Hand-over note after the visit to the survey firm

They photograph quarries, roofs and bridges, and need a camera octocopter: a battery-powered aircraft with eight rotors and a stabilised camera mount. Orders should run at 60 a year.

**Camera.** The everyday one weighs 0.5 kg, with a body 78 wide, 46 deep and 82 mm high, a 1/4-20 tripod socket (ISO 1222) and a video outlet in its left side. The heaviest will be 1.2 kg. It must look from 30° above the horizon to straight down, and stay level while the aircraft banks 30° either way. It should follow at 60°/s in roll and 100°/s in tilt. Crews use the rear screen and keys with the camera fitted.

**Flight.** 10 minutes of hover with the everyday camera, 7 with the heaviest. Full thrust must be at least 1.6 times the weight with the heaviest camera. Their chargers suit 14.8 V lithium packs.

**Size.** At most 1.5 m across the turning blades, 650 mm high, and 8 kg ready to fly with the heaviest camera.

**Rough use.** Fields and gravel, dry weather only. It must take a level landing at 3 g, or its whole weight on two corners. If it turns over, the electronics should be guarded.

**People.** The pilot must tell front from back at a distance. Someone beside the aircraft must be able to stop the rotors by hand, with the control at least 200 mm below the blades, as well as by radio. A broken arm or motor is changed on site without soldering.

**Radio.** It works with their 2.4 GHz control, 433 MHz telemetry and 5.8 GHz video sets.

**Who builds it.** A small multirotor workshop. It can't work carbon-fibre composite, and each aircraft is put together by hand, so moulding tools must be few and small.

**Design reasoning**

**What has to be lifted**

My opening mass budget is 5.3 kg, but the pieces and wire as sized add up to about 6.5 kg with the everyday camera. I use 6.5 kg, and 7.2 kg with the heaviest camera. Hover then takes 6.5 × 9.81 / 8 = 7.97 N a rotor. The thrust target asks for 1.6 × 7.2 × 9.81 / 8 = 14.1 N.

A 3 g level landing puts 7.2 × 3 × 9.81 / 4 = 53 N on each foot. The whole weight on two corners is 35 N on each.

**Eight discs inside 1.5 m**

Four coaxial pairs would be more compact. To keep the disc area of eight separate 330 mm propellers, they need 467 mm ones. Torque grows with thrust times diameter, so hover would rise from 0.16 to 0.22 N m, and my motor is rated for 0.21. I put the rotors in one plane.

On a 1,000 mm circle, neighbours stand 383 mm apart, which leaves 53 mm between 330 mm discs. The ideal hover power is 8 × 7.97^1.5 / √(2 × 1.225 × 0.0855) = 393 W. At about 49% overall efficiency that is 800 W. Two 14.8 V, 6 Ah packs hold 178 Wh, and 85% of that lasts 11.3 minutes. A pair of 5 Ah ones, each 9 mm thinner, would save 0.2 kg but last only 9.9, just short. A 12-inch propeller needs 8% more power and gives only 10.4. A 14-inch one would fit and save 7%, but at the same motor torque it pulls 7% less, and that 7% wouldn't outlast my guess at the efficiency, so I take the larger packs instead. The boom that the hand stop needs adds perhaps 0.1 kg, which leaves 11.3 / (6.6 / 6.5)^1.5 = 11.0 minutes. Loads and currents below leave it out.

**Motors that hold themselves together**

Each direct-drive outrunner has a bought 12-slot stator, 28 across and 14 high. At 760 rpm/V it gives 9.55 / 760 = 0.0126 N m an ampere. Hover takes 12.4 A; the motor is rated at 17 A, and its controller limits it to 25 A, or 0.31 N m. That is about 6,500 rpm, where the net pull is 7.97 × (6,500 / 4,570)² = 16 N.

The 5 mm hardened shaft runs in two 685 bearings. A clip below the base holds it against the propeller's pull. Clockwise rotors have left-hand threads on adapter and nut, so drag tightens every nut.

**Arms without carbon**

An arm is a 7075-T6 tube, 20 across with a 0.6 mm wall. From the outer clamp's edge to the motor is 389 mm, so 17 N bends it with 6.6 N m: 6,600 / 172 = 38 MPa, and lifts the motor by 2.7 mm. Phenolic laminate, which I use for the plates, has a tenth of the stiffness and would bend 28 mm.

Two clamps 50 mm apart hold each arm between two 2 mm hub plates. A dowel in the inner clamp, where the bending has died away, fixes the arm's angle. The arm just left of the nose has an orange sleeve and pot.

**A camera that can still be operated**

A roll shaft behind the camera would stand in front of its screen. I hang the camera in a horseshoe instead. Two 2 mm laminate plates, 304 mm across, run on eight grooved acetal rollers above the camera, and the back stays open. The tray hangs between the horseshoe's ends on two cheeks and pins in ball bearings.

Both axes use a standard 1 N m servo that turns 350°/s and holds a third of its stall torque.

- Roll goes through a 184-tooth sector pitch and a 36-tooth pinion, 5.1 to 1. That gives 68°/s and holds 1.5 N m. The heaviest camera, 39 mm below the axis and held 30° off level, needs 12 × 0.039 × 0.5 = 0.23 N m. The tilt servo on the ring's left and the tray below add 0.54 × 0.13 + 1.2 × 0.09 × 0.5 = 0.12 N m.
- Tilt goes through a 48 to 16 tooth belt, 3 to 1. That gives about 115°/s and holds 0.9 N m. The camera's centre lies about 10 mm off the axis and needs 0.12 N m. The tray and its tubes, about 0.12 kg and 60 mm off, add 0.07 N m.

Potentiometers read the driven pin in tilt and the pinion in roll. Stops act 1° beyond the roll range and 3° beyond the tilt range.

Four rubber isolators carry the gimbal. I estimate its mass at 1.3 kg with the everyday camera, so it bounces at √(4 × 24,000 / 1.3) / (2π) = 43 Hz, against 76 turns a second in hover. About half of that shake still gets through; if test pictures blur, the isolators must be softer. Washers 2 mm below its plate catch it if an isolator tears.

**Packs, legs and a hard landing**

Packs under the hub would push the gimbal down and lengthen the legs by about 60 mm. I strap them to 45° shoulders on the legs, one each side.

The legs are 3 mm laminate in a 26 mm band, bowed round the gimbal. Each skid is a 7075 tube, 8 across and 6 inside. With 35 N on its tip, 202 mm from the leg, it sees 35 × 202 / 34.4 = 206 MPa, against a yield of about 500. The nearer leg then carries 35 × 286 / 83 = 121 N. At the outer head bolt that makes 121 × 84.5 / 260 = 39 MPa in a laminate good for 130. Thin legs would sway fore and aft, so three rungs tie each front leg to its rear one.

**Boards, leads and stopping**

Eight controllers lie in a ring on a deck above the hub, with the distribution board inside the ring and the flight board on soft mounts above. Phase leads run through the arms and plug in with 3.5 mm bullets. The tilt servo's lead crosses the roll joint in a loop. The satellite module and compass sit on top, and the packs' pads run minus, plus, plus, minus, so that their fields cancel there. Two crossed laminate hoops guard the boards.

A toggle switch on the rear left leg, or the radio, removes the gate supply of every controller with no processor between. Unplugging both packs isolates the aircraft.

**Making sixty**

Only two shapes earn a mould, both in glass-filled nylon: the clamp half at 1,920 a year and the motor pot half at 960. Each is its own partner, so one cavity serves top and bottom. The frame's flat pieces are routed from 2 and 3 mm laminate, so they carry their shape in the outline. Motor metalwork is turned; in the bell and the rotor ring, the diameters that must run true are cut in one set-up. Small gimbal blocks are milled or sawn from aluminium and tapped in jigs. Hoop feet, at 240 a year, are sintered from nylon powder.

**Building and mending**

Each arm is built with its motor and inner clamp, slid between the joined hub plates and bolted before the next. The deck, undercarriage and gimbal follow as units, then hoops, camera, packs and, last, propellers. In the field an arm's leads unplug and its bullets pass the pot one at a time, so nothing is unsoldered. Windows in the deck let a nut driver reach the inner clamps.

**Check against the brief**

- Camera: ISO 1222 screw and video lead fitted, back open. Met for the everyday camera. The heaviest one's size isn't known yet, so its room to tilt is to be tested.
- Angles: 30° each way in roll, 30° up and 90° down. The angles are met, but at 30° up the front rotors show in the upper half of the picture. That stays open until the firm says whether such pictures serve; if not, the camera must move out ahead of the rotors. On the ground, with the roll at its stop, a cheek clears by only about 4 mm, so the pilot lands with the camera level.
- Following: 68 and 115°/s unloaded, and about 63 and 107 under the loads above, against 60 and 100. Not shown yet, as I guess the friction and give the heaviest camera the everyday one's centre. Its real centre has to be asked for and both speeds measured with it; if either falls short, that axis needs a faster servo.
- Hover: 11.3 minutes, and 9.7 with the heaviest camera; 11.0 and 9.5 with the boom. Met by calculation, to be tested.
- Thrust: 8 × 16 / 70.6 = 1.81 times the weight, and 1.81 × 7.2 / 7.3 = 1.79 with the boom. Met by calculation.
- Supply: 14.8 V. Met.
- Size: 1,330 mm across the blades and 562 high. Met.
- Mass: 7.2 kg with the heaviest camera, and 7.3 with the boom. Met, though 1.2 kg over my budget, and 1.3 with the boom.
- Landings: skids and legs hold by calculation, also with the 1.4% that the boom adds. The hangers, plate and posts above them, and the legs' fore-and-aft sway, are to be tested.
- Turning over: guarded by the hoops, to be tested.
- Front and back: one orange arm, 22.5° left of the nose. How far off it can be read is to be tested.
- Hand stop: about 250 mm below the blades, but the hand still reaches in under the discs. Missed. The stop must move to the end of a stiff boom on its leg, at the same height but beyond the blade tips, and be pulled outward: with the skids 178 mm from the middle, pressing down there with 64 × 178 / (665 − 178) = 23 N would tip the blades towards the hand. The boom's section and its hold in a hard landing have to be worked out. The stop by radio is wired in, and has still to be tried.
- Repair: nothing has to be soldered. Four of the inner clamp bolts must lean by about 0.4 mm to come out past the leg bridges, so the swap on site is to be tested.
- Radio: all three bands fitted. Range is to be tested.
- Weather: met for dry days. Motors and gimbal have no seals, so wear from grit is to be tested.
- Workshop: no carbon composite and two small moulds. Met.

The model that follows still has the switch on the leg itself. I release it for no flight until the stop has moved out.

design.py (build123d, millimetres) builds the pieces and their assembly, and ends with product, the parts list, where each made piece names the folder of its shop programs. Its other words: bodies: what moves as one, the first standing still; joins: how the copies of a body hold; joints: a tree, each at 0 in the pose drawn; couples: gears, screws, belts and cables; order: each copy with the way it comes from, and how far; show: about six seconds of the product at work; yearly: how many are made in a year; spec: the ratings, loads, sizes and flows of such a product; drives: what moves each axis; tools: tool points with their payload; balances: it walks, flies, swims or balances; harnesses: wires and cables with their ends, holds and runs, cut to length. Part 1 of 4:

FILE: design.py
"""Camera octocopter: eight direct-drive rotors on tube arms, open electronics under two hoops, two slanted packs
and a horseshoe gimbal (roll, tilt) between four bowed legs. The nose is at +y."""

import math

from build123d import *


# ---- Stock and screws
LAMINATE = "phenolic laminate"
HARD_TUBE = "aluminium 7075-T6"
PLATE, THICK = 2, 3  # the two sheets
M3_FREE, M4_FREE = 3.4, 4.5  # clearance holes, ISO 273 medium
POST_D, POST_FLATS, TAP_DEPTH, SINK_D = 6, 5.5, 10, 6.72  # round and hexagon M3 spacers; blind M3 holes; countersink for ISO 10642 M3
LEAD_IN = 0.3  # chamfer at a seat
SEAT_TIGHT, ACETAL_TIGHT, RUBBER_TIGHT = 0.01, 0.04, 0.3  # interference of bearings and dowels in metal, of bearings in acetal, and of rubber fittings
PAD = 2  # foam and rubber sheet
EDGE_TRIM, LINER_WALL = 1, 0.5  # rubber on the edges that the phase leads pass
TIE_W, TIE_T = 2.5, 1

# ---- Hub and arms
ARMS, MOTOR_R, ARM_Z = 8, 500, 420
ARM_STEP = 360 / ARMS
ARM_ANGLES = [ARM_STEP * (k + 0.5) for k in range(ARMS)]
NOSE_ARM, RADIO_ARM = 2, 6
ARM_D, ARM_WALL, ARM_FROM, ARM_TO = 20, 0.6, 46, 526
SLEEVE_D, SLEEVE_L, SLEEVE_FROM, SLEEVE_TIE_R = 30, 145, 327, 338
CLAMP_STATIONS, CLAMP_BOLTS = (56, 106), 28
CLAMP_H, CLAMP_W, CLAMP_WALL, BOSS_D, SPLIT, DRAFT = 13, 10, 2.2, 7.4, 0.3, 1
HUB_FLATS, HUB_CORNER, HUB_BORE = 230, 30, 86
HUB_WINDOW = [(68, -6), (105, -17), (105, 17), (68, 6)]
HUB_TIE_R, TIE_HOLES, TIE_POST_R, TIE_POST_ANGLES = 63, 7, 117, (270, 45, 135)
HUB_LOW, HUB_TOP = ARM_Z - CLAMP_H - PLATE, ARM_Z + CLAMP_H + PLATE
POT_D, POT_H, POT_WALL, POT_BOLTS = 50, 15, 2, 42
POT_FILLET = POT_WALL / 2  # in every corner of its hollow
LEAD_R, LEAD_HOLE, LEAD_PLAY, LEAD_BORE, LEAD_MOUTH = 12, 11, 0.15, 8.4, 7  # the phase leads drop into the tube inboard of the shaft
ARM_PIN_D, ARM_PIN_L, ARM_PIN_TIGHT = 3, 24, 0.03  # a dowel, shut in by the hub plates, locks each arm in its inner clamp, where it carries no bending

# ---- Outrunner 2814, 12 slots, 14 poles, 760 rpm/V; heights from the underside of its base
MOTOR_D, MOTOR_H, BASE_T, BASE_FOOT_D = 35, 37, 5, 31
MOTOR_HOLES = [(19 / 2, 45), (25 / 2, 135), (19 / 2, 225), (25 / 2, 315)]  # standard 19 x 25 motor foot, M3
BASE_VENTS, BASE_VENT_D, BASE_VENT_R = 4, 7.6, 11.5
SHAFT_D, SHAFT_LOW, SHAFT_PILOT, COLLAR_D, SHIM_T, CLIP_T, CLIP_GROOVE = 5, -2.8, 3, 6.8, 0.5, 0.7, 4
SHAFT_CLIP, PIN_CLIP, CLIP_PLAY = (CLIP_GROOVE, 9, CLIP_T), (3.2, 7, 0.6), 0.05  # DIN 6799: groove, outside, thickness
SHAFT_TIGHT = 0.03  # in the bell
JOURNAL_D = SHAFT_D - 0.01  # 5 g6: it passes the upper bearing and slides in the lower; only the seat under the collar is tight, 5 k5
MOTOR_BEARING, BEARING_LAND_D = (5, 7, 7.1, 11, 5), 9.5  # 685: bore, inner ring, outer ring's bore, outside, width
STATOR_D, STATOR_BORE, STATOR_SEAT_D, STATOR_Z, STATOR_H, SLOTS, END_TURN = 28, 13, 15, 11, 14, 12, 2.5
TOOTH_W = 2.4
STATOR_TOP = STATOR_Z + STATOR_H
POLES, AIR_GAP, FLUX_BORE, SPIGOT_D, BOND = 14, 0.3, 31, 33.4, 0.04
FLUX_Z, FLUX_H, BAND_FROM, BAND_TO, RETAINER_Z, RETAINER_BORE = 10, 16, 14, 21, 6, 30
BELL_SKIRT, BELL_CEILING, BELL_ROOM_D, BELL_TOP_D = 29, 29.5, 28, 20
BELL_VENTS, BELL_VENT_D, BELL_VENT_R = 6, 5, 12.8
ADAPTER_D, ADAPTER_H, ADAPTER_SCREW_R, ADAPTER_SEAT, ADAPTER_HOLE, STUD_D, STUD_L = 19, 7, 6.2, 4, (2.7, 5), 6, 16
NUT_D, NUT_H, NUT_SHOULDER, NUT_TIP_D, NUT_THREAD, NUT_DRILLED, TOMMY_D, TOMMY_Z = 11, 17, 6, 2, 8, 10, 3, 13
TOMMY_SPOT_D, TOMMY_FLATS = 4, 5.5  # a spot face starts the drill square; its twin keeps the nut in balance
PROP_D, PROP_PITCH, PROP_HUB_D, PROP_HUB_H, WASHER_T = 330, 165, 15, 8, 1.6  # a stock 13 x 6.5 inch propeller
PROP_Z = MOTOR_H + ADAPTER_H
BLADE = [(5, 10, 5.5), (17, 13, 4.2), (34, 23, 3.2), (56, 30, 2.7), (82, 31, 2.3), (110, 27, 1.9), (136, 19, 1.4), (155, 12, 1), (PROP_D / 2, 4, 0.6)]  # radius, chord, thickness
BLADE_ANGLES = [7, 100, 133, 52, 0, 130, 124, 40]

# ---- Electronics
DECK_POST, DECK_FLATS, DECK_BORE, DECK_HOLE_R, DECK_HOLE_D = 15, 180, 48, 81, 15
NUT_WINDOW_R, NUT_WINDOW, TAIL_SLOT = 60, (16, 27), (18, 6)
DECK_Z = HUB_TOP + DECK_POST
BOARD_T, STACK_HOLES, BOARD_HOLE = 1.6, 45, 3.2  # standard 45 mm flight board pattern, M3
ESC_L, ESC_W, ESC_R, ESC_TIE_X, ESC_PAD_L, ESC_PAD_X = 52, 36, 87, -7, 20, -8
ESC_Z = DECK_Z + PLATE + PAD
ESC_WIRES_X, WIRE_HOLE, FEED_R = 22.7, 1.8, 41  # solder pads
BULLET_D, SOCKET_D, SOCKET_L, SOCKET_HOLE, SOCKET_DROP = 3.5, 4.5, 8, 4.6, 3  # standard 3.5 mm bullet sockets
PHASE_X, PHASE_PITCH = 13.5, 8
FEED_PADS, FEED_HOLES = (6, 1.3, -1.3, -6), (WIRE_HOLE, 0.8, 0.8, WIRE_HOLE)  # battery, pulse, enable, ground
POWER_FLATS, POWER_HOLE, BOARD_SPACER = 94, (0, 12, 14), 5
POWER_Z = DECK_Z + PLATE + BOARD_SPACER
INLET_X, INLET_Y, INLET_HOLE, REGULATOR_FEED = (-20.5, -4.5, 4.5, 20.5), -11, 3.6, (-14, 4)  # solder pads: minus, plus, plus, minus, so that the packs' fields cancel at the compass
RELIEF_POST, RELIEF_L = (10, -31), 25  # the supply leads are tied to it
COMMAND_SOCKET_R, FLIGHT_COMMAND_SOCKET, TELEMETRY_SOCKET_Y = 22, (14, 5), -10
STACK_POST, DAMPER_D, DAMPER_H, DAMPER_STUD, FLIGHT_W = 20, 8, 8, 6, 58
FLIGHT_Z = POWER_Z + BOARD_T + STACK_POST + DAMPER_H
SHIELD_D, GPS_D, GPS_H = 110, 54, 14
SHIELD_Z = FLIGHT_Z + BOARD_T + STACK_POST
REGULATOR_SIZE, REGULATOR_HOLES = (76, 52), (68, 44)
REGULATOR_INLET, REGULATOR_LINK, REGULATOR_OUTLETS = (-10, -8), (10, -8), (-20, -8, 8)  # sockets
RECEIVER, RECEIVER_R = (32, 20, 11), 105
RADIO, RADIO_R, AERIAL_L, AERIAL_SLANT = (50, 16, 8), 248, 160, 57
HOOP_R, HOOP_BAND, HOOP_TOP, HOOP_ARMS = 111, 12, 558, (0, 3)
CROWN_D, CROWN_BOLTS, LAP_W = 26, 16, 8
FOOT_T, FOOT_H, FOOT_EAR, FOOT_PLAY, FOOT_BOLT_Z = 3, 14, 2.5, 0.4, 9.5

# ---- Undercarriage
GEAR_POST, BUSH_TIGHT = 20, 0.5
GEAR_QUARTER = [(50, 30), (55, 44), (86, 60), (99, 60), (110, 31)]  # a quarter of the plate's outline
GEAR_Z = HUB_LOW - GEAR_POST - PLATE
RAIL_D, RAIL_L, RAIL_X, RAIL_DROP, BUSH_D = 12, 160, 77.5, 14, 16  # standard 12 mm payload rails, 155 apart
RAIL_Z = GEAR_Z - RAIL_DROP
HANGER_W, HANGER_H, HANGER_T, HANGER_HOLES, HANGER_BOLT_DROP = 44, 26, 8, 32, 6
LEG_Y, LEG_BAND, BOW_CENTRE, BOW_R = 40, 26, (-93, 132), 311
RUNG_D, RUNG_THREAD, RUNG_ANGLES = 8, 14, (-8, 10, 28)  # they make a ladder of each pair of legs: 2 N/mm fore and aft, and no buckling under 450 N
SWITCH_ANGLE, SWITCH_CASE, SWITCH_BUSH, SWITCH_HOLE = 19, (13.2, 7.9, 9.7), (6, 9), 6.2  # standard M6 toggle switch
SWITCH_TAG_PITCH, SWITCH_TAG_L, SWITCH_NUT, SWITCH_PIVOT, SWITCH_THROW = 4.7, 4.2, (8, 2), 7, 25
SLANT, SLANT_AT = 45, (133, 331)  # the legs' straight shoulder, and the middle of the tray on it
SKID_D, SKID_L, SKID_X, SKID_Z, GROMMET_HOLE, CAP_L = 8, 490, 178, 8, 11, 16
PACK, PACK_EDGE, PACK_LEAD = (52, 150, 52), 4, (20, 12)
TRAY_W, STRAP_W, STRAP_T, STRAP_Y = 60, 20, 1.2, 58
BRACKET_L, BAR, BRACKET_LEG_HOLES, BRACKET_TRAY_HOLES = 40, 10, 14, 30
VTX, VTX_AT = (24, 36, 9), (-202, 156)
PLUG = (21, 20, 10)  # half of an EC5 pair
PLUGS_AT = [(2, -100, 334), (72, -122, 329)]
BALANCE_AT = [(-100, -96, 314), (138, -96, 270)]

# ---- Gimbal
ROLL_Z, ROLL_RANGE, TILT_Z, TILT_UP, TILT_DOWN = 145, 30, 115, 30, 90  # the cradle clears the ground by 4 mm at the roll stops, at any tilt
COLLAR_HALF, COLLAR_T, COLLAR_LUG, COLLAR_PINCH, COLLAR_SLIT = 9, 8, 15, 10.5, 2.2  # tube clamps
ISOLATOR_D, ISOLATOR_H, ISOLATOR_Y = 15, 15, 60
ISOLATOR_WASHER = (9, 4.3, 0.8)  # ISO 7089 M4: outside, bore, thickness
ISOLATOR_X, CATCH_X = RAIL_X - COLLAR_LUG, RAIL_X + COLLAR_PINCH
CATCH_L, CATCH_HOLE, CATCH_WASHER_D, CATCH_WASHER_T = 20, 10, 15, 1  # four washers hang 2 mm under the gimbal plate, and take it if an isolator tears
CATCH_Z = RAIL_Z - COLLAR_HALF - CATCH_L
CARRIAGE_Z = RAIL_Z - COLLAR_HALF - ISOLATOR_H - THICK
RING_R, RING_BORE_R, RING_Y, RING_END = 152, 110, 15, (128, -65)
LATTICE_STEP, LATTICE_WINDOWS, LATTICE_RIM, LATTICE_HALF, LATTICE_R = 10.5, 11, 8, 6, 131
GUIDE_Y, GUIDE_TOP_HALF, GUIDE_CORNER, GUIDE_BAR_X, GUIDE_BAR_HOLES = 24, 80, (98, 130), 68, 16
ROLLER_BEARING, ROLLER_D, ROLLER_FLANGE_D, ROLLER_W, ROLLER_GROOVE = (4, 5.6, 5.9, 9, 4), 12, 15, 6, 2.5  # 684
ROLLER_ANGLES = (33, 28)  # outer and inner pair, from the top
ROLLER_SET, BELT_SET = 0.5, 1  # how far the outer rollers and the tilt servo can be set each way
ROLLER_LIFT = 2  # the outer rollers slide so far out that their flanges pass the ring
ROLLER_LAND_D, AXLE_D, AXLE_END, AXLE_HOLE, AXLE_PLAY, AXLE_TOMMY = 7.5, 5.5, 32, 4.1, 0.02, 2.5
STOP_ANGLE, STOP_L = 31, 10
TILT_STOP_R, TILT_STOP_D, TILT_STOP_L, TILT_OVERRUN, TRACK_W, TRACK_DEPTH = 15.5, 4, 18, 3, 4.6, 4.5  # a dowel in the left block runs in a track in the pulley
TILT_STOP_SEAT = TILT_STOP_D - SEAT_TIGHT
MODULE, SECTOR_TEETH, SECTOR_CUT, PINION_TEETH, BACKLASH = 1.5, 184, 41, 36, 0.1
SECTOR_T, SECTOR_BORE_R = 6, 126
PINION_T, PINION_HUB_D, PINION_NOSE_D, PINION_PILOT, PINION_SCREW_L, PINION_PLAY = 8, 24, 8, 1.5, 20, 0.5
PINION_RISE, SECTOR_HALF = MODULE * (SECTOR_TEETH + PINION_TEETH) / 2, 180 * SECTOR_CUT / SECTOR_TEETH
PIVOT_BEARING, PIVOT_FLANGE = (4, 5.4, 5.7, 8, 3), (9.2, 0.6)  # MF84
PIVOT_SEAT = PIVOT_BEARING[3] - SEAT_TIGHT
PIN_D, PIN_SEAT, PIN_COLLAR, PIN_FLAT, PIN_PLAY = 4, 7, 2.3, 1.5, 0.02
END_PLAY, END_FLOAT = 0.1, 1  # the right pin locates the cradle between its collar and a clip; the left one floats so far each way
BLOCK_T, BLOCK_H, BLOCK_DROP, BLOCK_HOLES = 12, 34, 3.5, 18
POT_CASE_D, POT_CASE_H, POT_EARS = 18, 6, 23  # feedback potentiometers
BELT_PITCH, BELT_TEETH, BELT_W, BELT_LAND, BELT_BACK, DRIVE_TEETH, DRIVEN_TEETH, BELT_CENTRES = 3, 75, 6, 0.38, 0.8, 16, 48, 62.6  # HTD 3M
GROOVE_W, GROOVE_DEPTH, HUB_D, HUB_SCREW_R = 2, 1.3, 26, 9
CHEEK_X = RING_BORE_R - PIVOT_FLANGE[1] - END_PLAY - PIN_COLLAR - PIN_SEAT
CROSS_Y, CROSS_Z, CHEEK_RIM, SADDLE_X, INSERT_L = 22, 52, 7.5, 52, 12
CAMERA_TRAY, CAMERA, CAMERA_Y, SCREEN = (124, 56), (78, 46, 82), -4, (62, 46)
TRIPOD_D, TRIPOD_L, TRIPOD_NECK = 6.35, 8.5, 2.4  # 1/4-20, ISO 1222: it stands 4.5 above the pad
AV_TONGUE = (6.8, 3, 7)  # standard mini USB shell, which carries the video
VIDEO_D, VIDEO_HOLE, VIDEO_DROP = 2.6, 6, 44  # the video cable leaves through the left cheek
CAMERA_Z = CROSS_Z + COLLAR_HALF + PLATE + PAD

# ---- Standard servo; its ears' underside is at z = 0
SERVO_L, SERVO_W, SERVO_UP, SERVO_DOWN, SERVO_MID = 40.4, 20, 10, 26.7, -10.1
SERVO_EARS, SERVO_EAR_T, SERVO_HOLES, SERVO_BOSS, SPLINE_D, SPLINE_TOP = 54.5, 2.5, (49.5, 10), 1.6, 5.9, 15.4
SPLINE_GRIP = 3.3
HORN_D, HORN_T, HORN_HUB_D, HORN_WEB, HORN_SCREW_R = 20, 3, 9, 1.7, 7  # standard servo disc, four M3 on a circle of 14
HORN_SEAT_D, HORN_SCREW_ROOM = 20.1, (6.5, 2.2)  # in the pinion
FRAME_X, FRAME_T, FRAME_L, FRAME_HOLES = 120.4, 8, 73, 65
LEAD_NOTCH = (2.8, 5.6)  # at each end of the frame's opening, where the servo's leads pass
TILT_SERVO_Z = TILT_Z + BELT_CENTRES
FRAME_Z = TILT_SERVO_Z + SERVO_MID
ROLL_SERVO_Y = -(GUIDE_Y + PLATE + SERVO_EAR_T)
HORN_FACE = ROLL_SERVO_Y + SPLINE_TOP + HORN_WEB
PINION_BACK, PINION_SHOULDER = HORN_FACE - PINION_PILOT, HORN_FACE - HORN_T + PINION_SCREW_L
PINION_FRONT = GUIDE_Y - PIVOT_FLANGE[1] - PINION_PLAY - PIN_COLLAR
LOCATING_GROOVE = END_PLAY + BLOCK_T + 2 * PIVOT_FLANGE[1]
PINION_PIN, LOCATING_PIN = (PIN_COLLAR, 10, 6.5), (PIN_COLLAR, 16, 0)  # lengths of collar, journal and flat
TILT_PIN = (PIN_COLLAR + END_PLAY - END_FLOAT, 21, 7.2)

UP = (Align.CENTER, Align.CENTER, Align.MIN)
SIDES = (-1, 1)


def polar(r, angle):
    return r * math.cos(math.radians(angle)), r * math.sin(math.radians(angle))


def from_top(r, angle):
    return polar(r, 90 - angle)


def grid(dx, dy):
    return [(sx * dx / 2, sy * dy / 2) for sx in SIDES for sy in SIDES]


def on_slant(along, off):
    """A point of the right leg's shoulder: so far down the slope from the tray's middle, and so far above it."""
    (ax, az), (ox, oz) = polar(along, -SLANT), polar(off, 90 - SLANT)
    return SLANT_AT[0] + ax + ox, SLANT_AT[1] + az + oz


def on_leg(angle):
    """A point on the middle line of the right leg's bow."""
    x, z = polar(BOW_R - LEG_BAND / 2, angle)
    return BOW_CENTRE[0] + x, BOW_CENTRE[1] + z


def clamp_bolt(k, station, side):
    """Where a bolt of arm k stands in the hub."""
    (x, y), (dx, dy) = polar(CLAMP_STATIONS[station], ARM_ANGLES[k]), polar(side * CLAMP_BOLTS / 2, ARM_ANGLES[k] + 90)
    return x + dx, y + dy


# ---- Hole patterns that several pieces share; those of the gimbal are about the roll axis
ARM_HOLES = [(CLAMP_STATIONS[0] - ARM_FROM, ARM_PIN_D), (MOTOR_R - LEAD_R - ARM_FROM, LEAD_HOLE)]
FOOT_ARMS = [k + half for k in HOOP_ARMS for half in (0, ARMS // 2)]
BARE_ARMS = [k for k in range(ARMS) if k not in FOOT_ARMS]
TIE_POSTS = [polar(TIE_POST_R, a) for a in TIE_POST_ANGLES]
DECK_POSTS, INNER_NUTS = ([clamp_bolt(k, 0, s * (-1) ** k) for k in range(ARMS)] for s in (1, -1))  # deck and undercarriage stand on the clamps' through bolts
GEAR_POSTS, OUTER_NUTS = ([clamp_bolt(k, 1, s) for k in arms for s in SIDES] for arms in (FOOT_ARMS, BARE_ARMS))
PHASE_SOCKETS = [(PHASE_X, k * PHASE_PITCH) for k in (1, 0, -1)]
RUNGS, SWITCH_ON_LEG = [on_leg(a) for a in RUNG_ANGLES], on_leg(SWITCH_ANGLE)
CATCHES = grid(2 * CATCH_X, 2 * ISOLATOR_Y)
LEG_BOLTS = [(RAIL_X + s * HANGER_HOLES / 2, RAIL_Z - HANGER_BOLT_DROP) for s in SIDES]
BRACKET_BOLTS = [on_slant(s * BRACKET_LEG_HOLES / 2, -BAR / 2) for s in SIDES]
HANGER_SCREWS = [(sx * x, sy * (LEG_Y - HANGER_T / 2)) for sy in SIDES for sx in SIDES for x, _ in LEG_BOLTS]
TRAY_SCREWS = grid(BRACKET_TRAY_HOLES, 2 * LEG_Y - BAR)
GUIDE_BAR_SCREWS = grid(2 * GUIDE_BAR_X, GUIDE_BAR_HOLES)
GUIDE_BARS = [(s * GUIDE_BAR_X, CARRIAGE_Z - BAR / 2 - ROLL_Z) for s in SIDES]
AXLES = [from_top(r, s * a) for r, a in zip((RING_R + ROLLER_D / 2, RING_BORE_R - ROLLER_D / 2), ROLLER_ANGLES) for s in SIDES]
SECTOR_BOLTS = [from_top(LATTICE_R, LATTICE_STEP * k) for k in (-3.5, -1.5, 1.5, 3.5)]
FRAME_SCREWS = [(FRAME_X + FRAME_T / 2, FRAME_Z + s * FRAME_HOLES / 2 - ROLL_Z) for s in SIDES]
BLOCK_SCREWS = [(RING_BORE_R + BLOCK_T / 2, TILT_Z + s * BLOCK_HOLES / 2 - ROLL_Z) for s in SIDES]
SERVO_SCREWS = [(SERVO_MID + x, y) for x, y in grid(*SERVO_HOLES)]
HUB_SCREWS = [polar(HUB_SCREW_R, 90 + 120 * k) for k in range(3)]
HORN_SCREWS = [polar(HORN_SCREW_R, 90 * k) for k in range(4)]
ADAPTER_SCREWS = [polar(ADAPTER_SCREW_R, 30 + 120 * k) for k in range(3)]
SADDLE_SCREWS = grid(2 * SADDLE_X, 2 * (CROSS_Y - COLLAR_LUG))
TRACK_SPARE = TILT_OVERRUN - math.degrees((TRACK_W - TILT_STOP_D) / 2 / TILT_STOP_R)
TRACK_FROM, TRACK_ARC = 270 - TILT_DOWN - TRACK_SPARE, TILT_DOWN + TILT_UP + 2 * TRACK_SPARE


# ======== Features that many pieces use
def half_section(*points):
    """The half section (radius, height) of a turned piece."""
    with BuildSketch(Plane.XZ) as section:
        with BuildLine():
            Polyline(*points, close=True)
        make_face()
    return section.sketch


def outline(points, radius):
    """A polygon with rounded corners."""
    with BuildSketch() as shape:
        with BuildLine():
            Polyline(*points, close=True)
        make_face()
        fillet(shape.vertices(), radius)
    return shape.sketch


def both_sides(points):
    return [*points, *[(-x, y) for x, y in reversed(points)]]


def pierce(points, d):
    """Round holes in the sketch being drawn."""
    with Locations(*points):
        Circle(d / 2, mode=Mode.SUBTRACT)


def aim(at, way):
    """The place whose z axis points that way."""
    return Plane(origin=at, z_dir=way).location


def drill(at, way, d, depth):
    """A hole into the part being built."""
    with Locations(aim(at, way)):
        Cylinder(d / 2, depth, align=UP, mode=Mode.SUBTRACT)


def tap_m3(at, way):
    """A blind M3 hole, with its core drilled three pitches deeper."""
    drill(at, way, 3, TAP_DEPTH)
    drill(at, way, 2.5, TAP_DEPTH + 1.5)


def seat_bore(d, low, high, at=(0, 0)):
    """A seat through the part being built, along z, with a lead-in at both ends."""
    r = d / 2
    seat = revolve(half_section((0, low), (r + LEAD_IN, low), (r, low + LEAD_IN), (r, high - LEAD_IN), (r + LEAD_IN, high), (0, high)), mode=Mode.PRIVATE)
    with Locations(at):
        add(seat, mode=Mode.SUBTRACT)


def clip_groove(clip, low):
    """The groove for an E-clip in the part being built, from that height up."""
    d, outside, thick = clip
    revolve(half_section((d / 2, low), (outside, low), (outside, low + thick + CLIP_PLAY), (d / 2, low + thick + CLIP_PLAY)), mode=Mode.SUBTRACT)


def tube(d, bore, length):
    with BuildPart() as piece:
        with BuildSketch():
            Circle(d / 2)
            Circle(bore / 2, mode=Mode.SUBTRACT)
        extrude(amount=length)
    return piece.part


def tooth_flanks(teeth, which):
    """Root, pitch and tip points up and down each of these involute teeth (20 degrees); tooth 0 points along x."""
    pitch_r = MODULE * teeth / 2
    base_r = pitch_r * math.cos(math.radians(20))
    involute = lambda r: math.tan(math.acos(min(base_r / r, 1))) - math.acos(min(base_r / r, 1))
    half = lambda r: math.degrees((math.pi * MODULE / 2 - BACKLASH) / (2 * pitch_r) + involute(pitch_r) - involute(r))
    radii = (pitch_r - 1.25 * MODULE, pitch_r, pitch_r + MODULE)
    return [[polar(r, 360 * k / teeth + s * half(r)) for r in radii[::-s]] for k in which for s in SIDES]


def pulley_radius(teeth):
    return teeth * BELT_PITCH / (2 * math.pi) - BELT_LAND


def pulley_section(teeth, turn):
    """The toothed outline of an HTD 3M pulley."""
    with BuildSketch() as section:
        Circle(pulley_radius(teeth))
        with PolarLocations(pulley_radius(teeth), teeth, turn):
            SlotOverall(2 * GROOVE_DEPTH, GROOVE_W, mode=Mode.SUBTRACT)
    return section.sketch


# ======== Hub and arms
def make_hub_plate():
    with BuildPart() as plate:
        with BuildSketch() as face:
            RegularPolygon(HUB_FLATS / 2, ARMS, major_radius=False)
            fillet(face.vertices(), HUB_CORNER)
            pierce([(0, 0)], HUB_BORE)
            pierce(TIE_POSTS, M3_FREE)
            with PolarLocations(0, ARMS, ARM_ANGLES[0]):
                pierce([(r, s * CLAMP_BOLTS / 2) for r in CLAMP_STATIONS for s in SIDES], M3_FREE)
            window = outline(HUB_WINDOW, 4)
            with PolarLocations(0, ARMS):
                add(window, mode=Mode.SUBTRACT)
                pierce([(HUB_TIE_R, s * TIE_HOLES / 2) for s in SIDES], M3_FREE)
        extrude(amount=PLATE)
    return plate.part


def make_root_clamp():
    """Half a clamp: a saddle with a seat for the dowel, two bolt bosses and the web between them. The arm lies along x; the halves stay apart, so the bolts squeeze it."""
    with BuildPart() as clamp:
        Cylinder(ARM_D / 2 + CLAMP_WALL, CLAMP_W + 2, rotation=(0, 90, 0))
        with BuildSketch(Plane.XY.offset(SPLIT)):
            Rectangle(CLAMP_W, 2 * CLAMP_BOLTS)
        extrude(amount=CLAMP_H, taper=DRAFT, mode=Mode.INTERSECT)
        with BuildSketch(Plane.XY.offset(SPLIT)):
            Rectangle(CLAMP_WALL + 0.8, CLAMP_BOLTS)
        extrude(amount=CLAMP_H - SPLIT, taper=DRAFT)
        with Locations(*[(0, s * CLAMP_BOLTS / 2, SPLIT) for s in SIDES]):
            Cone(BOSS_D / 2, BOSS_D / 2 - 0.25, CLAMP_H - SPLIT, align=UP)
            Cone(M3_FREE / 2 - 0.05, M3_FREE / 2 + 0.1, CLAMP_H, align=UP, mode=Mode.SUBTRACT)
        with Locations((0, 0, SPLIT)):
            Cone(BOSS_D / 2, BOSS_D / 2 - 0.25, CLAMP_H - SPLIT, align=UP)
            Cylinder((ARM_PIN_D - ARM_PIN_TIGHT) / 2, CLAMP_H, align=UP, mode=Mode.SUBTRACT)
        Cylinder(ARM_D / 2, 2 * CLAMP_W, rotation=(0, 90, 0), mode=Mode.SUBTRACT)
    return clamp.part


def make_arm():
    with BuildPart() as arm:
        with BuildSketch(Plane.YZ):
            Circle(ARM_D / 2)
            Circle(ARM_D / 2 - ARM_WALL, mode=Mode.SUBTRACT)
        extrude(amount=ARM_TO - ARM_FROM)
        for x, d in ARM_HOLES:
            drill((x, 0, -ARM_D), (0, 0, 1), d, 2 * ARM_D)
    return arm.part


def make_arm_sleeve():
    return tube(SLEEVE_D, ARM_D + 0.1, SLEEVE_L)


def make_sleeve_tie():
    """Drawn closed round the nose sleeve; the head is on top."""
    with BuildPart() as tie:
        with BuildSketch(Plane.YZ):
            Circle(SLEEVE_D / 2 + TIE_T)
            Circle(SLEEVE_D / 2, mode=Mode.SUBTRACT)
        extrude(amount=TIE_W / 2, both=True)
        with Locations((0, 0, SLEEVE_D / 2 + 2)):
            Box(4.7, 5, 3.6)
    return tie.part


def make_arm_plug():
    bore = ARM_D / 2 - ARM_WALL + RUBBER_TIGHT
    with BuildPart() as plug:
        revolve(half_section((0, 0), (bore - 1.5, 0), (bore - 1.5, -9), (bore - 0.7, -9), (bore, -7), (bore, 0), (ARM_D / 2, 0), (ARM_D / 2, 2), (bore - 1, 3), (0, 3)))
    return plug.part


def make_arm_grommet():
    """Lines the tube's inner mouth, which is at z = 0."""
    seat = ARM_D / 2 - ARM_WALL + RUBBER_TIGHT
    bore = ARM_D / 2 - ARM_WALL - EDGE_TRIM
    with BuildPart() as grommet:
        revolve(half_section((bore, -5), (seat - 0.7, -5), (seat, -3.5), (seat, 0), (ARM_D / 2, 0), (ARM_D / 2, EDGE_TRIM), (bore + 0.5, EDGE_TRIM), (bore, 0)))
    return grommet.part


def make_motor_pot():
    """Half of the round clamp under a motor: rim, floor, saddle and two bolt bosses. The arm lies along x.
    A hollow spigot in the arm's hole clocks the pot and keeps the leads off the tube's edge."""
    high, lean = POT_H - SPLIT, 0.25
    with BuildPart() as hollow:
        with Locations((0, 0, SPLIT + POT_WALL)):
            Cone(POT_D / 2 - POT_WALL - lean, POT_D / 2 - POT_WALL, high - POT_WALL, align=UP, rotation=(0, 0, 90))
        Cylinder(ARM_D / 2 + POT_WALL, POT_D, rotation=(0, 90, 0), mode=Mode.SUBTRACT)
        with Locations((0, 0, SPLIT)), PolarLocations(POT_BOLTS / 2, 2, 90):
            Cone(BOSS_D / 2, BOSS_D / 2 - lean, high, align=UP, mode=Mode.SUBTRACT)
        mouth = hollow.faces().sort_by(Axis.Z)[-1]
        fillet(hollow.edges() - mouth.edges(), POT_FILLET)
    with BuildPart() as pot:
        with Locations((0, 0, SPLIT)):
            Cone(POT_D / 2, POT_D / 2 - lean, high, align=UP)
        add(hollow.part, mode=Mode.SUBTRACT)
        with Locations(*[(0, s * POT_BOLTS / 2, SPLIT) for s in SIDES]):
            Cone(M3_FREE / 2 - 0.05, M3_FREE / 2 + 0.1, high, align=UP, mode=Mode.SUBTRACT)
        Cylinder(ARM_D / 2, 2 * POT_D, rotation=(0, 90, 0), mode=Mode.SUBTRACT)
        with Locations((-LEAD_R, 0, LEAD_MOUTH)):
            Cone((LEAD_HOLE - LEAD_PLAY) / 2 - 0.1, (LEAD_HOLE - LEAD_PLAY) / 2, ARM_D / 2 + 0.3 - LEAD_MOUTH, align=UP)
            Cone(LEAD_BORE / 2, LEAD_BORE / 2 + lean, POT_H - LEAD_MOUTH, align=UP, mode=Mode.SUBTRACT)
    return pot.part


def make_motor_plate():
    with BuildPart() as plate:
        with BuildSketch():
            Circle(POT_D / 2)
            pierce([(0, 0)], 11)
            pierce([(0, s * POT_BOLTS / 2) for s in SIDES] + [polar(*hole) for hole in MOTOR_HOLES], M3_FREE)
            pierce([polar(LEAD_R, 360 / BASE_VENTS * k) for k in range(BASE_VENTS)], 8.5)
        extrude(amount=PLATE)
    return plate.part


# ======== Motor and propeller
def make_motor_base():
    seat, width = (MOTOR_BEARING[3] - SEAT_TIGHT) / 2, MOTOR_BEARING[4]
    with BuildPart() as base:
        revolve(half_section((0, 0), (BASE_FOOT_D / 2, 0), (MOTOR_D / 2, 2), (MOTOR_D / 2, BASE_T), (STATOR_SEAT_D / 2, BASE_T), (STATOR_SEAT_D / 2, STATOR_Z),
                             ((STATOR_BORE - BOND) / 2, STATOR_Z), ((STATOR_BORE - BOND) / 2, STATOR_TOP - LEAD_IN), (STATOR_BORE / 2 - LEAD_IN, STATOR_TOP), (0, STATOR_TOP)))
        revolve(half_section((0, 0), (seat + LEAD_IN, 0), (seat, LEAD_IN), (seat, width), (BEARING_LAND_D / 2, width), (BEARING_LAND_D / 2, STATOR_TOP - width),
                             (seat, STATOR_TOP - width), (seat, STATOR_TOP - LEAD_IN), (seat + LEAD_IN, STATOR_TOP), (0, STATOR_TOP)), mode=Mode.SUBTRACT)
        with BuildSketch():
            with Locations(*[polar(*hole) for hole in MOTOR_HOLES]):
                Circle(3 / 2)
            with PolarLocations(BASE_VENT_R, BASE_VENTS):
                Circle(BASE_VENT_D / 2)
        extrude(amount=BASE_T, mode=Mode.SUBTRACT)
    return base.part


def make_lead_bush():
    """Bonded into the vent by which the phase leads leave."""
    outside = BASE_VENT_D - 0.1
    return tube(outside, outside - 2 * LINER_WALL, BASE_T)


def make_stator():
    """The lamination stack: a yoke and twelve T-shaped teeth."""
    with BuildPart() as stator:
        with BuildSketch():
            Circle(STATOR_D / 2)
            Circle(STATOR_D / 2 - 1, mode=Mode.SUBTRACT)
            with PolarLocations(STATOR_D / 2, SLOTS, 180 / SLOTS):
                Rectangle(4, 1.6, mode=Mode.SUBTRACT)
            with PolarLocations(10.5, SLOTS):
                Rectangle(5.6, TOOTH_W)
            Circle(8.2)
            Circle(STATOR_BORE / 2, mode=Mode.SUBTRACT)
        extrude(amount=STATOR_H)
    return stator.part


def make_winding():
    """Twelve coils, one on each tooth, and the ring of links between them."""
    with BuildPart() as winding:
        with BuildSketch(Plane.YZ.offset(8.6)):
            with Locations((0, STATOR_H / 2)):
                RectangleRounded(4.4, STATOR_H + 2 * END_TURN, 2)
                Rectangle(TOOTH_W, STATOR_H, mode=Mode.SUBTRACT)
        coil = extrude(amount=4.1, mode=Mode.PRIVATE)
        with PolarLocations(0, SLOTS):
            add(coil)
        revolve(half_section((9.5, -END_TURN - 0.5), (12.4, -END_TURN - 0.5), (12.4, -END_TURN + 0.6), (9.5, -END_TURN + 0.6)))
    return winding.part


def make_motor_shaft():
    r, groove = JOURNAL_D / 2, -SHIM_T - CLIP_T - CLIP_PLAY
    top, tight, seat = MOTOR_H + SHAFT_PILOT, (SHAFT_D + SHAFT_TIGHT) / 2, STATOR_TOP - MOTOR_BEARING[4]
    with BuildPart() as shaft:
        revolve(half_section((0, SHAFT_LOW), (r - 0.3, SHAFT_LOW), (r, SHAFT_LOW + 0.3), (r, groove), (CLIP_GROOVE / 2, groove), (CLIP_GROOVE / 2, -SHIM_T), (r, -SHIM_T),
                             (r, seat), (SHAFT_D / 2, seat), (SHAFT_D / 2, STATOR_TOP), (COLLAR_D / 2, STATOR_TOP), (COLLAR_D / 2, BELL_CEILING),
                             (tight, BELL_CEILING), (tight, top - 0.8), (r - 0.3, top), (0, top)))
    return shaft.part


def make_rotor_ring():
    """The steel flux ring; a spigot at each end is bonded into the bell and the retaining ring."""
    spigot, top = (SPIGOT_D - BOND) / 2, FLUX_Z + FLUX_H
    with BuildPart() as ring:
        revolve(half_section((FLUX_BORE / 2, FLUX_Z), (spigot, FLUX_Z), (spigot, BAND_FROM), (MOTOR_D / 2, BAND_FROM), (MOTOR_D / 2, BAND_TO), (spigot, BAND_TO), (spigot, top), (FLUX_BORE / 2, top)))
    return ring.part


def make_magnet_set():
    """Fourteen arc magnets between the ribs of their cage."""
    outside, inside = (FLUX_BORE - BOND) / 2, STATOR_D / 2 + AIR_GAP
    with BuildPart() as magnets:
        with BuildSketch():
            Circle(outside)
            Circle(outside - 0.8, mode=Mode.SUBTRACT)
        extrude(amount=FLUX_H)
        with BuildSketch(Plane.XY.offset(STATOR_Z - FLUX_Z)):
            Circle(outside - 0.4)
            Circle(inside, mode=Mode.SUBTRACT)
            with PolarLocations(inside, POLES):
                Rectangle(5, 1.4, mode=Mode.SUBTRACT)
        extrude(amount=STATOR_H)
    return magnets.part


def make_retaining_ring():
    with BuildPart() as ring:
        revolve(half_section((RETAINER_BORE / 2, RETAINER_Z), (MOTOR_D / 2, RETAINER_Z), (MOTOR_D / 2, BAND_FROM), (SPIGOT_D / 2 + LEAD_IN, BAND_FROM),
                             (SPIGOT_D / 2, BAND_FROM - LEAD_IN), (SPIGOT_D / 2, FLUX_Z), (RETAINER_BORE / 2, FLUX_Z)))
    return ring.part


def make_bell():
    step = FLUX_Z + FLUX_H
    with BuildPart() as bell:
        revolve(half_section((SHAFT_D / 2, BELL_CEILING), (BELL_ROOM_D / 2, BELL_CEILING), (BELL_ROOM_D / 2, step), (SPIGOT_D / 2, step), (SPIGOT_D / 2, BAND_TO + LEAD_IN),
                             (SPIGOT_D / 2 + LEAD_IN, BAND_TO), (MOTOR_D / 2, BAND_TO), (MOTOR_D / 2, BELL_SKIRT), (BELL_TOP_D / 2, MOTOR_H), (SHAFT_D / 2, MOTOR_H)))
        with BuildSketch(Plane.XY.offset(step)):
            with PolarLocations(BELL_VENT_R, BELL_VENTS):
                Circle(BELL_VENT_D / 2)
            with Locations(*ADAPTER_SCREWS):
                Circle(2.5 / 2)
        extrude(amount=MOTOR_H, mode=Mode.SUBTRACT)
    return bell.part


def make_prop_adapter():
    top = ADAPTER_H + STUD_L  # standard 6 mm propeller seat, M6
    with BuildPart() as adapter:
        revolve(half_section((0, 0), (ADAPTER_D / 2, 0), (ADAPTER_D / 2, ADAPTER_H), (STUD_D / 2, ADAPTER_H), (STUD_D / 2, top - 0.8), (STUD_D / 2 - 0.8, top), (0, top)))
        drill((0, 0, 0), (0, 0, 1), SHAFT_D + 0.1, SHAFT_PILOT + 0.5)
        with Locations(*[(x, y, ADAPTER_H) for x, y in ADAPTER_SCREWS]):
            CounterBoreHole(ADAPTER_HOLE[0] / 2, ADAPTER_HOLE[1] / 2, ADAPTER_H - ADAPTER_SEAT)
    return adapter.part


def make_prop_nut():
    with BuildPart() as nut:
        with BuildSketch(Plane.XZ):
            with BuildLine():
                Polyline((NUT_TIP_D / 2, NUT_H), (0, NUT_H), (0, 0), (NUT_D / 2, 0), (NUT_D / 2, NUT_SHOULDER))
                TangentArc((NUT_D / 2, NUT_SHOULDER), (NUT_TIP_D / 2, NUT_H), tangent=(0, 1))
            make_face()
        revolve()
        drill((0, 0, 0), (0, 0, 1), STUD_D, NUT_THREAD)
        drill((0, 0, 0), (0, 0, 1), STUD_D - 1, NUT_DRILLED)
        for s in SIDES:
            drill((s * TOMMY_FLATS / 2, 0, TOMMY_Z), (s, 0, 0), TOMMY_SPOT_D, NUT_D)
        drill((-NUT_D, 0, TOMMY_Z), (1, 0, 0), TOMMY_D, 2 * NUT_D)
    return nut.part


def blade_section(radius, chord, thickness, hand):
    """A cambered aerofoil, set at the angle that gives the pitch; it flattens into the hub."""
    angle = min(math.degrees(math.atan(PROP_PITCH / (2 * math.pi * radius))), 22, 1.2 * radius)
    camber = 0.04 * chord * min(radius / 40, 1)
    stations = [(-0.5, 0, 0.12), (-0.2, 0.8, 0.6), (0.15, 1, 1), (0.4, 0.45, 0.7)]  # along the chord, share of camber, share of thickness
    upper, lower = ([(hand * u * chord, c * camber + s * t * thickness / 2) for u, c, t in stations] for s in (1, -1))
    with BuildSketch(Plane.YZ.offset(radius).rotated((hand * angle, 0, 0))) as section:
        with BuildLine():
            Spline(*upper, (hand * chord / 2, 0), *reversed(lower))
            Line(lower[0], upper[0])
        make_face()
    return section.sketch


def make_propeller(hand):
    """13 x 6.5; hand 1 turns anticlockwise seen from above, hand -1 clockwise."""
    with BuildPart() as propeller:
        blade = loft([blade_section(*row, hand) for row in BLADE], mode=Mode.PRIVATE)
        Cylinder(PROP_HUB_D / 2, PROP_HUB_H, rotation=(0, 0, 90))
        with PolarLocations(0, 2):
            add(blade)
        Cylinder(STUD_D / 2 + 0.05, PROP_HUB_H, mode=Mode.SUBTRACT)
    return propeller.part


# ======== Electronics and hoops
def make_deck():
    with BuildPart() as deck:
        with BuildSketch() as face:
            RegularPolygon(DECK_FLATS / 2, ARMS, major_radius=False, rotation=ARM_ANGLES[0])
            fillet(face.vertices(), 3)
            # Openings under the controllers' solder tails; the larger ones also let a nut driver down to the inner clamps
            with PolarLocations(NUT_WINDOW_R, ARMS // 2):
                RectangleRounded(*NUT_WINDOW, 4, mode=Mode.SUBTRACT)
            with PolarLocations(ESC_R - ESC_WIRES_X, ARMS // 2, ARM_STEP):
                SlotOverall(*TAIL_SLOT, rotation=90, mode=Mode.SUBTRACT)
            with PolarLocations(ESC_R + ESC_TIE_X, ARMS):
                with Locations(*[(0, s * (ESC_W + TIE_T) / 2) for s in SIDES]):
                    SlotOverall(6, 3, mode=Mode.SUBTRACT)
            pierce([(0, 0)], DECK_BORE)
            pierce([polar(DECK_HOLE_R, a) for a in ARM_ANGLES], DECK_HOLE_D)
            pierce(DECK_POSTS + grid(STACK_HOLES, STACK_HOLES), M3_FREE)
        extrude(amount=PLATE)
    return deck.part


def make_speed_controller():
    with BuildPart() as board:
        with BuildSketch():
            RectangleRounded(ESC_L, ESC_W, 2)
            pierce([(-ESC_WIRES_X, s * FEED_PADS[0]) for s in SIDES], WIRE_HOLE)
            pierce(PHASE_SOCKETS, SOCKET_HOLE)
        extrude(amount=BOARD_T)
    return board.part


def make_controller_pad():
    with BuildPart() as pad:
        with BuildSketch():
            RectangleRounded(ESC_PAD_L, ESC_W - 4, 2)
        extrude(amount=PAD)
    return pad.part


def make_controller_tie():
    """Drawn closed round a controller, its pad and the deck; the head is at one side."""
    high = PLATE + PAD + BOARD_T
    with BuildPart() as tie:
        with BuildSketch(Plane.YZ):
            with Locations((0, BOARD_T - high / 2)):
                RectangleRounded(ESC_W + 2 * TIE_T, high + 2 * TIE_T, TIE_T)
                Rectangle(ESC_W, high, mode=Mode.SUBTRACT)
        extrude(amount=TIE_W / 2, both=True)
        with Locations((0, ESC_W / 2 + 2, BOARD_T)):
            Box(4.7, 3.6, 5)
    return tie.part


def make_distribution_board():
    with BuildPart() as board:
        with BuildSketch() as face:
            RegularPolygon(POWER_FLATS / 2, ARMS, major_radius=False, rotation=ARM_ANGLES[0])
            fillet(face.vertices(), 3)
            pierce([*grid(STACK_HOLES, STACK_HOLES), RELIEF_POST], BOARD_HOLE)
            pierce([POWER_HOLE[:2]], POWER_HOLE[2])
            pierce([(x, INLET_Y) for x in INLET_X], INLET_HOLE)
            with PolarLocations(FEED_R, ARMS):
                pierce([(0, s * FEED_PADS[0]) for s in SIDES], WIRE_HOLE)
        extrude(amount=BOARD_T)
    return board.part


def make_flight_board():
    with BuildPart() as board:
        with BuildSketch():
            RectangleRounded(FLIGHT_W, FLIGHT_W, 4)
            pierce(grid(STACK_HOLES, STACK_HOLES), BOARD_HOLE)
        extrude(amount=BOARD_T)
    return board.part


def make_regulator_board():
    with BuildPart() as board:
        with BuildSketch():
            RectangleRounded(*REGULATOR_SIZE, 3)
            pierce(grid(*REGULATOR_HOLES), BOARD_HOLE)
        extrude(amount=BOARD_T)
    return board.part


def make_soft_mount():
    r = DAMPER_D / 2
    with BuildPart() as mount:
        revolve(half_section((0, -DAMPER_STUD), (1.5, -DAMPER_STUD), (1.5, 0), (r, 0), (r, 1.5), (r - 0.6, DAMPER_H / 2), (r, DAMPER_H - 1.5), (r, DAMPER_H),
                             (1.5, DAMPER_H), (1.5, DAMPER_H + DAMPER_STUD), (0, DAMPER_H + DAMPER_STUD)))
    return mount.part


def make_satellite_shield():
    with BuildPart() as shield:
        with BuildSketch():
            Circle(SHIELD_D / 2)
            pierce(grid(STACK_HOLES, STACK_HOLES), M3_FREE)
            pierce([(0, SHIELD_D / 2 - 13)], 14)  # for the satellite module's lead
        extrude(amount=PLATE)
    return shield.part


def make_satellite_module():
    with BuildPart() as module:
        with BuildSketch(Plane.XZ):
            with BuildLine():
                Polyline((0, GPS_H), (0, 0), (GPS_D / 2, 0), (GPS_D / 2, GPS_H / 2))
                TangentArc((0, GPS_H), (GPS_D / 2, GPS_H / 2), tangent=(1, 0))
            make_face()
        revolve()
    return module.part


def make_receiver():
    """A 2.4 GHz receiver; its two whiskers stand in stiff sleeves, clear of the hub's edge."""
    root = (RECEIVER[0] / 2 + 5, 0, RECEIVER[2] / 2)
    with BuildPart() as receiver:
        Box(*RECEIVER, align=UP)
        fillet(receiver.edges().filter_by(Axis.Z), 2)
        with Locations((root[0] - 1, 0, root[2])):
            Box(10, 8, 6)
        for way, length in (((0.18, 0.04, 1), 93), ((0.22, -0.19, 1), 97)):
            with Locations(aim(root, way)):
                Cylinder(1.2, length, align=UP)
    return receiver.part


def whip(length):
    """The half section of a rubber-covered aerial, from its knuckle outward."""
    return half_section((0, 0), (4.8, 0), (4.8, 0.4 * length), (3.2, 0.55 * length), (2.8, length - 1.5), (1.5, length), (0, length))


def make_telemetry_radio():
    """A 433 MHz modem with its hinged SMA aerial; the back that lies on the arm is at z = 0."""
    length, width, high = RADIO
    knuckle = (length / 2 + 12, 0, -high / 2 - 2)
    with BuildPart() as radio:
        with Locations((0, 0, -high / 2)):
            Box(length, width, high)
        rod = revolve(whip(AERIAL_L), mode=Mode.PRIVATE)
        with Locations(aim(knuckle, (-1, 0, 0))):
            Cylinder(4, 13, align=UP)
        with Locations(knuckle):
            Sphere(5.5)
        ahead, down = polar(1, -AERIAL_SLANT)
        with Locations(aim(knuckle, (ahead, 0, down))):
            add(rod)
    return radio.part


def make_radio_tie():
    """Drawn closed round the arm and the radio under it."""
    r, half, low = ARM_D / 2, RADIO[1] / 2, -ARM_D / 2 - RADIO[2]
    with BuildPart() as tie:
        with BuildSketch(Plane.YZ):
            for grow, mode in ((TIE_T, Mode.ADD), (0, Mode.SUBTRACT)):
                left, right = polar(r + grow, 186), polar(r + grow, -6)
                with BuildLine():
                    ThreePointArc(left, (0, r + grow), right)
                    Polyline(right, (half + grow, low - grow), (-half - grow, low - grow), left)
                make_face(mode=mode)
        extrude(amount=TIE_W / 2, both=True)
        with Locations((0, 0, r + 2)):
            Box(4.7, 5, 3.6)
    return tie.part


def make_video_transmitter():
    """A 5.8 GHz transmitter with a finned lid; its back is at z = 0."""
    with BuildPart() as unit:
        Box(*VTX, align=UP)
        fillet(unit.edges().filter_by(Axis.Z), 2)
        with Locations((0, 0, VTX[2])), GridLocations(4, 0, 5, 1):
            Box(1.6, VTX[1] - 6, 2, mode=Mode.SUBTRACT)
    return unit.part


def make_video_aerial():
    """SMA stem along z, then a knuckle and the whip."""
    stem = 38
    with BuildPart() as aerial:
        Cylinder(4, stem, align=UP)
        rod = revolve(whip(92), mode=Mode.PRIVATE)
        with Locations((0, 0, stem)):
            Sphere(4.95)
        with Locations(aim((0, 0, stem), (-1, 0, 0.42))):
            add(rod)
    return aerial.part


def make_hoop(lap):
    """An arch, drawn from its feet up; lap 1 is notched from above at the crown, lap -1 from below."""
    rise = HOOP_TOP - HUB_TOP - FOOT_T
    with BuildPart() as hoop:
        with BuildSketch():
            for r, top, mode in ((HOOP_R, rise, Mode.ADD), (HOOP_R - HOOP_BAND, rise - HOOP_BAND, Mode.SUBTRACT)):
                spring = rise + 1 - HOOP_R
                flat = math.sqrt(r**2 - (top - spring) ** 2)
                with BuildLine():
                    Polyline((-r, spring), (-r, 0), (r, 0), (r, spring))
                    RadiusArc((r, spring), (flat, top), -r)
                    Line((flat, top), (-flat, top))
                    RadiusArc((-flat, top), (-r, spring), -r)
                make_face(mode=mode)
            with Locations((0, rise + (lap - 1) * HOOP_BAND / 2)):
                RectangleRounded(LAP_W, HOOP_BAND + 1.6, 1.2, mode=Mode.SUBTRACT)
            pierce([(s * CLAMP_STATIONS[1], FOOT_BOLT_Z - FOOT_T) for s in SIDES], M3_FREE)
        extrude(amount=THICK)
    return hoop.part


def make_hoop_foot():
    with BuildPart() as foot:
        with BuildSketch():
            SlotCenterToCenter(CLAMP_BOLTS, CLAMP_W, rotation=90)
            pierce([(0, s * CLAMP_BOLTS / 2) for s in SIDES], M3_FREE)
        extrude(amount=FOOT_T)
        Box(CLAMP_W, THICK + 2 * FOOT_EAR, FOOT_H, align=UP)
        fillet(foot.edges().filter_by(Axis.Y).group_by(Axis.Z)[-1], 3)
        with Locations((0, 0, FOOT_T)):
            Box(CLAMP_W, THICK + FOOT_PLAY, FOOT_H, align=UP, mode=Mode.SUBTRACT)
        with BuildSketch(Plane.YZ):
            with Locations((0, FOOT_H)):
                RegularPolygon(THICK / 2 + 0.7, 4)  # lead-in for the hoop
        extrude(amount=CLAMP_W, both=True, mode=Mode.SUBTRACT)
        drill((0, -CLAMP_W, FOOT_BOLT_Z), (0, 1, 0), M3_FREE, 2 * CLAMP_W)
    return foot.part


def make_crown_disc():
    with BuildPart() as disc:
        with BuildSketch():
            Circle(CROWN_D / 2)
            pierce([(0, s * CROWN_BOLTS / 2) for s in SIDES], M3_FREE)
        extrude(amount=PLATE)
    return disc.part

# ======== Undercarriage and packs
def make_undercarriage_plate():
    """Its waist and windows leave the inner clamp bolts free."""
    with BuildPart() as plate:
        with BuildSketch():
            add(outline(both_sides([*[(x, -y) for x, y in GEAR_QUARTER], *reversed(GEAR_QUARTER)]), 5))
            pierce(GEAR_POSTS + HANGER_SCREWS + grid(*REGULATOR_HOLES), M3_FREE)
            with GridLocations(138, 0, 2, 1):
                RectangleRounded(42, 38, 8, mode=Mode.SUBTRACT)
            RectangleRounded(52, 38, 8, mode=Mode.SUBTRACT)
        extrude(amount=PLATE)
    return plate.part


def make_rail_hanger():
    with BuildPart() as hanger:
        with BuildSketch():
            with Locations((0, RAIL_DROP - HANGER_H / 2)):
                RectangleRounded(HANGER_W, HANGER_H, 2)
            pierce([(s * HANGER_HOLES / 2, -HANGER_BOLT_DROP) for s in SIDES], M3_FREE)
        extrude(amount=HANGER_T)
        seat_bore(BUSH_D, 0, HANGER_T)
        for s in SIDES:
            tap_m3((s * HANGER_HOLES / 2, RAIL_DROP, HANGER_T / 2), (0, -1, 0))
    return hanger.part


def make_rail_bush():
    return tube(BUSH_D, RAIL_D - BUSH_TIGHT, HANGER_T)


def make_rail():
    return tube(RAIL_D, RAIL_D - 2, RAIL_L)


def make_leg_bridge():
    """Ties a left leg to a right one, so that a landing doesn't bend the plate above; drawn about the rails' height."""
    with BuildPart() as bridge:
        with BuildSketch():
            with Locations((0, RAIL_DROP - HANGER_H / 2)):
                RectangleRounded(2 * RAIL_X + HANGER_W, HANGER_H, 2)
                with GridLocations(36, 0, 3, 1):
                    SlotOverall(28, 12, mode=Mode.SUBTRACT)
            pierce([(s * RAIL_X, 0) for s in SIDES], RAIL_D + 2)
            pierce(both_sides([(x, z - RAIL_Z) for x, z in LEG_BOLTS]), M3_FREE)
        extrude(amount=THICK)
    return bridge.part


def make_leg():
    """Drawn as it stands on the right: a head round the rail, a straight shoulder, the bow and a foot round the skid."""
    cx, cz = BOW_CENTRE
    on_bow = lambda r, z: (cx + math.sqrt(r**2 - (z - cz) ** 2), z)

    def knee(r, off):
        (x, z), (ux, uz) = on_slant(0, off), polar(1, -SLANT)
        b = (x - cx) * ux + (z - cz) * uz
        return on_slant(math.sqrt(b**2 + r**2 - (x - cx) ** 2 - (z - cz) ** 2) - b, off)

    inner, head_in, head_out = BOW_R - LEG_BAND, RAIL_X - HANGER_W / 2, RAIL_X + HANGER_W / 2
    outer_knee, inner_knee = knee(BOW_R, 0), knee(inner, -LEG_BAND)
    neck = on_slant((head_out - SLANT_AT[0]) / math.cos(math.radians(SLANT)), 0)
    throat = on_slant(-58, -LEG_BAND)
    with BuildPart() as leg:
        with BuildSketch() as face:
            with BuildLine():
                Polyline(inner_knee, throat, (head_in, throat[1]), (head_in, GEAR_Z), (head_out, GEAR_Z), neck, outer_knee)
                ThreePointArc(outer_knee, on_bow(BOW_R, cz), on_bow(BOW_R, 0))
                Line(on_bow(BOW_R, 0), on_bow(inner, 0))
                ThreePointArc(on_bow(inner, 0), on_bow(inner, cz), inner_knee)
            make_face()
            fillet([v for v in face.vertices() if not 1 < v.Y < SLANT_AT[1]], 4)
            fillet([v for v in face.vertices() if cz < v.Y < SLANT_AT[1]], 60)
            pierce([(RAIL_X, RAIL_Z)], RAIL_D + 2)
            pierce([(SKID_X, SKID_Z)], GROMMET_HOLE)
            pierce(LEG_BOLTS + BRACKET_BOLTS, M3_FREE)
            pierce(RUNGS, M4_FREE)
        extrude(amount=THICK)
    return leg.part


def make_switch_leg():
    """The rear left leg carries the stop switch, 250 below the rotors."""
    with BuildPart() as leg:
        add(make_leg())
        drill((*SWITCH_ON_LEG, 0), (0, 0, 1), SWITCH_HOLE, THICK)
    return leg.part


def make_leg_rung():
    with BuildPart() as rung:
        add(tube(RUNG_D, 3.3, 2 * LEG_Y))
        for s in SIDES:
            drill((0, 0, LEG_Y + s * LEG_Y), (0, 0, -s), 4, RUNG_THREAD)
    return rung.part


def make_stop_switch():
    """Case, bush and solder tags; the case seats behind its panel at z = 0."""
    with BuildPart() as switch:
        with Locations((0, 0, -SWITCH_CASE[2])):
            Box(*SWITCH_CASE, align=UP)
        Cylinder(SWITCH_BUSH[0] / 2, SWITCH_BUSH[1], align=UP)
        drill((0, 0, SWITCH_BUSH[1]), (0, 0, -1), 4.4, 4.5)
        with Locations((0, 0, -SWITCH_CASE[2] - SWITCH_TAG_L)), GridLocations(SWITCH_TAG_PITCH, 0, 2, 1):
            Box(0.8, 2, SWITCH_TAG_L, align=UP)
    return switch.part


def make_switch_lever():
    reach = 11
    with BuildPart() as lever:
        with Locations(Location((0, 0, SWITCH_PIVOT), (0, SWITCH_THROW / 2, 0))):
            Sphere(2.18)
            Cone(1, 1.4, reach, align=UP)
            with Locations((0, 0, reach)):
                Sphere(1.5)
    return lever.part


def make_skid():
    return tube(SKID_D, SKID_D - 2, SKID_L)


def make_grommet(d, hole):
    bore, neck, rim, lip = d / 2, hole / 2, hole / 2 + 1.7, 2
    with BuildPart() as grommet:
        revolve(half_section((bore, -lip), (rim - 1, -lip), (rim, 0), (neck, 0), (neck, THICK), (rim, THICK), (rim - 1, THICK + lip), (bore, THICK + lip)))
    return grommet.part


def make_skid_cap():
    """The skid's end is at z = 0."""
    bore = (SKID_D - RUBBER_TIGHT) / 2
    with BuildPart() as cap:
        revolve(half_section((0, 0), (bore, 0), (bore, 3 - CAP_L), (bore + 1.2, 3 - CAP_L), (SKID_Z, -3), (SKID_Z, 0), (SKID_Z - 3, 3), (0, 3)))
    return cap.part


def make_tray_bracket():
    """A square bar along x; the tray lies on z = 0."""
    with BuildPart() as bracket:
        with Locations((0, 0, -BAR / 2)):
            Box(BRACKET_L, BAR, BAR)
        for s in SIDES:
            drill((s * BRACKET_TRAY_HOLES / 2, 0, 0), (0, 0, -1), 3, BAR)
            drill((s * BRACKET_LEG_HOLES / 2, -BAR / 2, -BAR / 2), (0, 1, 0), 3, BAR)
    return bracket.part


def make_battery_tray():
    with BuildPart() as tray:
        with BuildSketch() as face:
            Rectangle(TRAY_W, PACK[1] + 6)
            with Locations(*grid(PACK[0] + 10, 2 * STRAP_Y)):
                Rectangle(10, STRAP_W + 4, mode=Mode.SUBTRACT)  # notches keep the straps in place
            fillet(face.vertices(), 1.5)
            with GridLocations(0, 112, 1, 2):
                RectangleRounded(24, 22, 6, mode=Mode.SUBTRACT)
            RectangleRounded(24, 50, 6, mode=Mode.SUBTRACT)
        extrude(amount=PLATE)
        with Locations(*[(x, y, PLATE) for x, y in TRAY_SCREWS]):
            CounterSinkHole(M3_FREE / 2, SINK_D / 2, counter_sink_angle=90)
    return tray.part


def make_grip_pad():
    with BuildPart() as pad:
        with BuildSketch():
            RectangleRounded(PACK[0] - 4, PACK[1] - 10, 4)
        extrude(amount=PAD)
    return pad.part


def make_pack_cells():
    """Four pouch cells with a foam cap at each end, which shows through the wrap."""
    with BuildPart() as cells:
        with Locations((0, 0, PACK[2] / 2)):
            Box(*[size - 1.2 for size in PACK])
        fillet(cells.edges(), PACK_EDGE - 0.6)
    return cells.part


def make_pack_wrap():
    with BuildPart() as wrap:
        Box(*PACK, align=UP)
        fillet(wrap.edges(), PACK_EDGE)
        add(make_pack_cells(), mode=Mode.SUBTRACT)
        with BuildSketch(Plane.XZ):
            with Locations((2, PACK[2] / 2 + 3)):
                RectangleRounded(36, 24, 7)
        extrude(amount=PACK[1], both=True, mode=Mode.SUBTRACT)
    return wrap.part
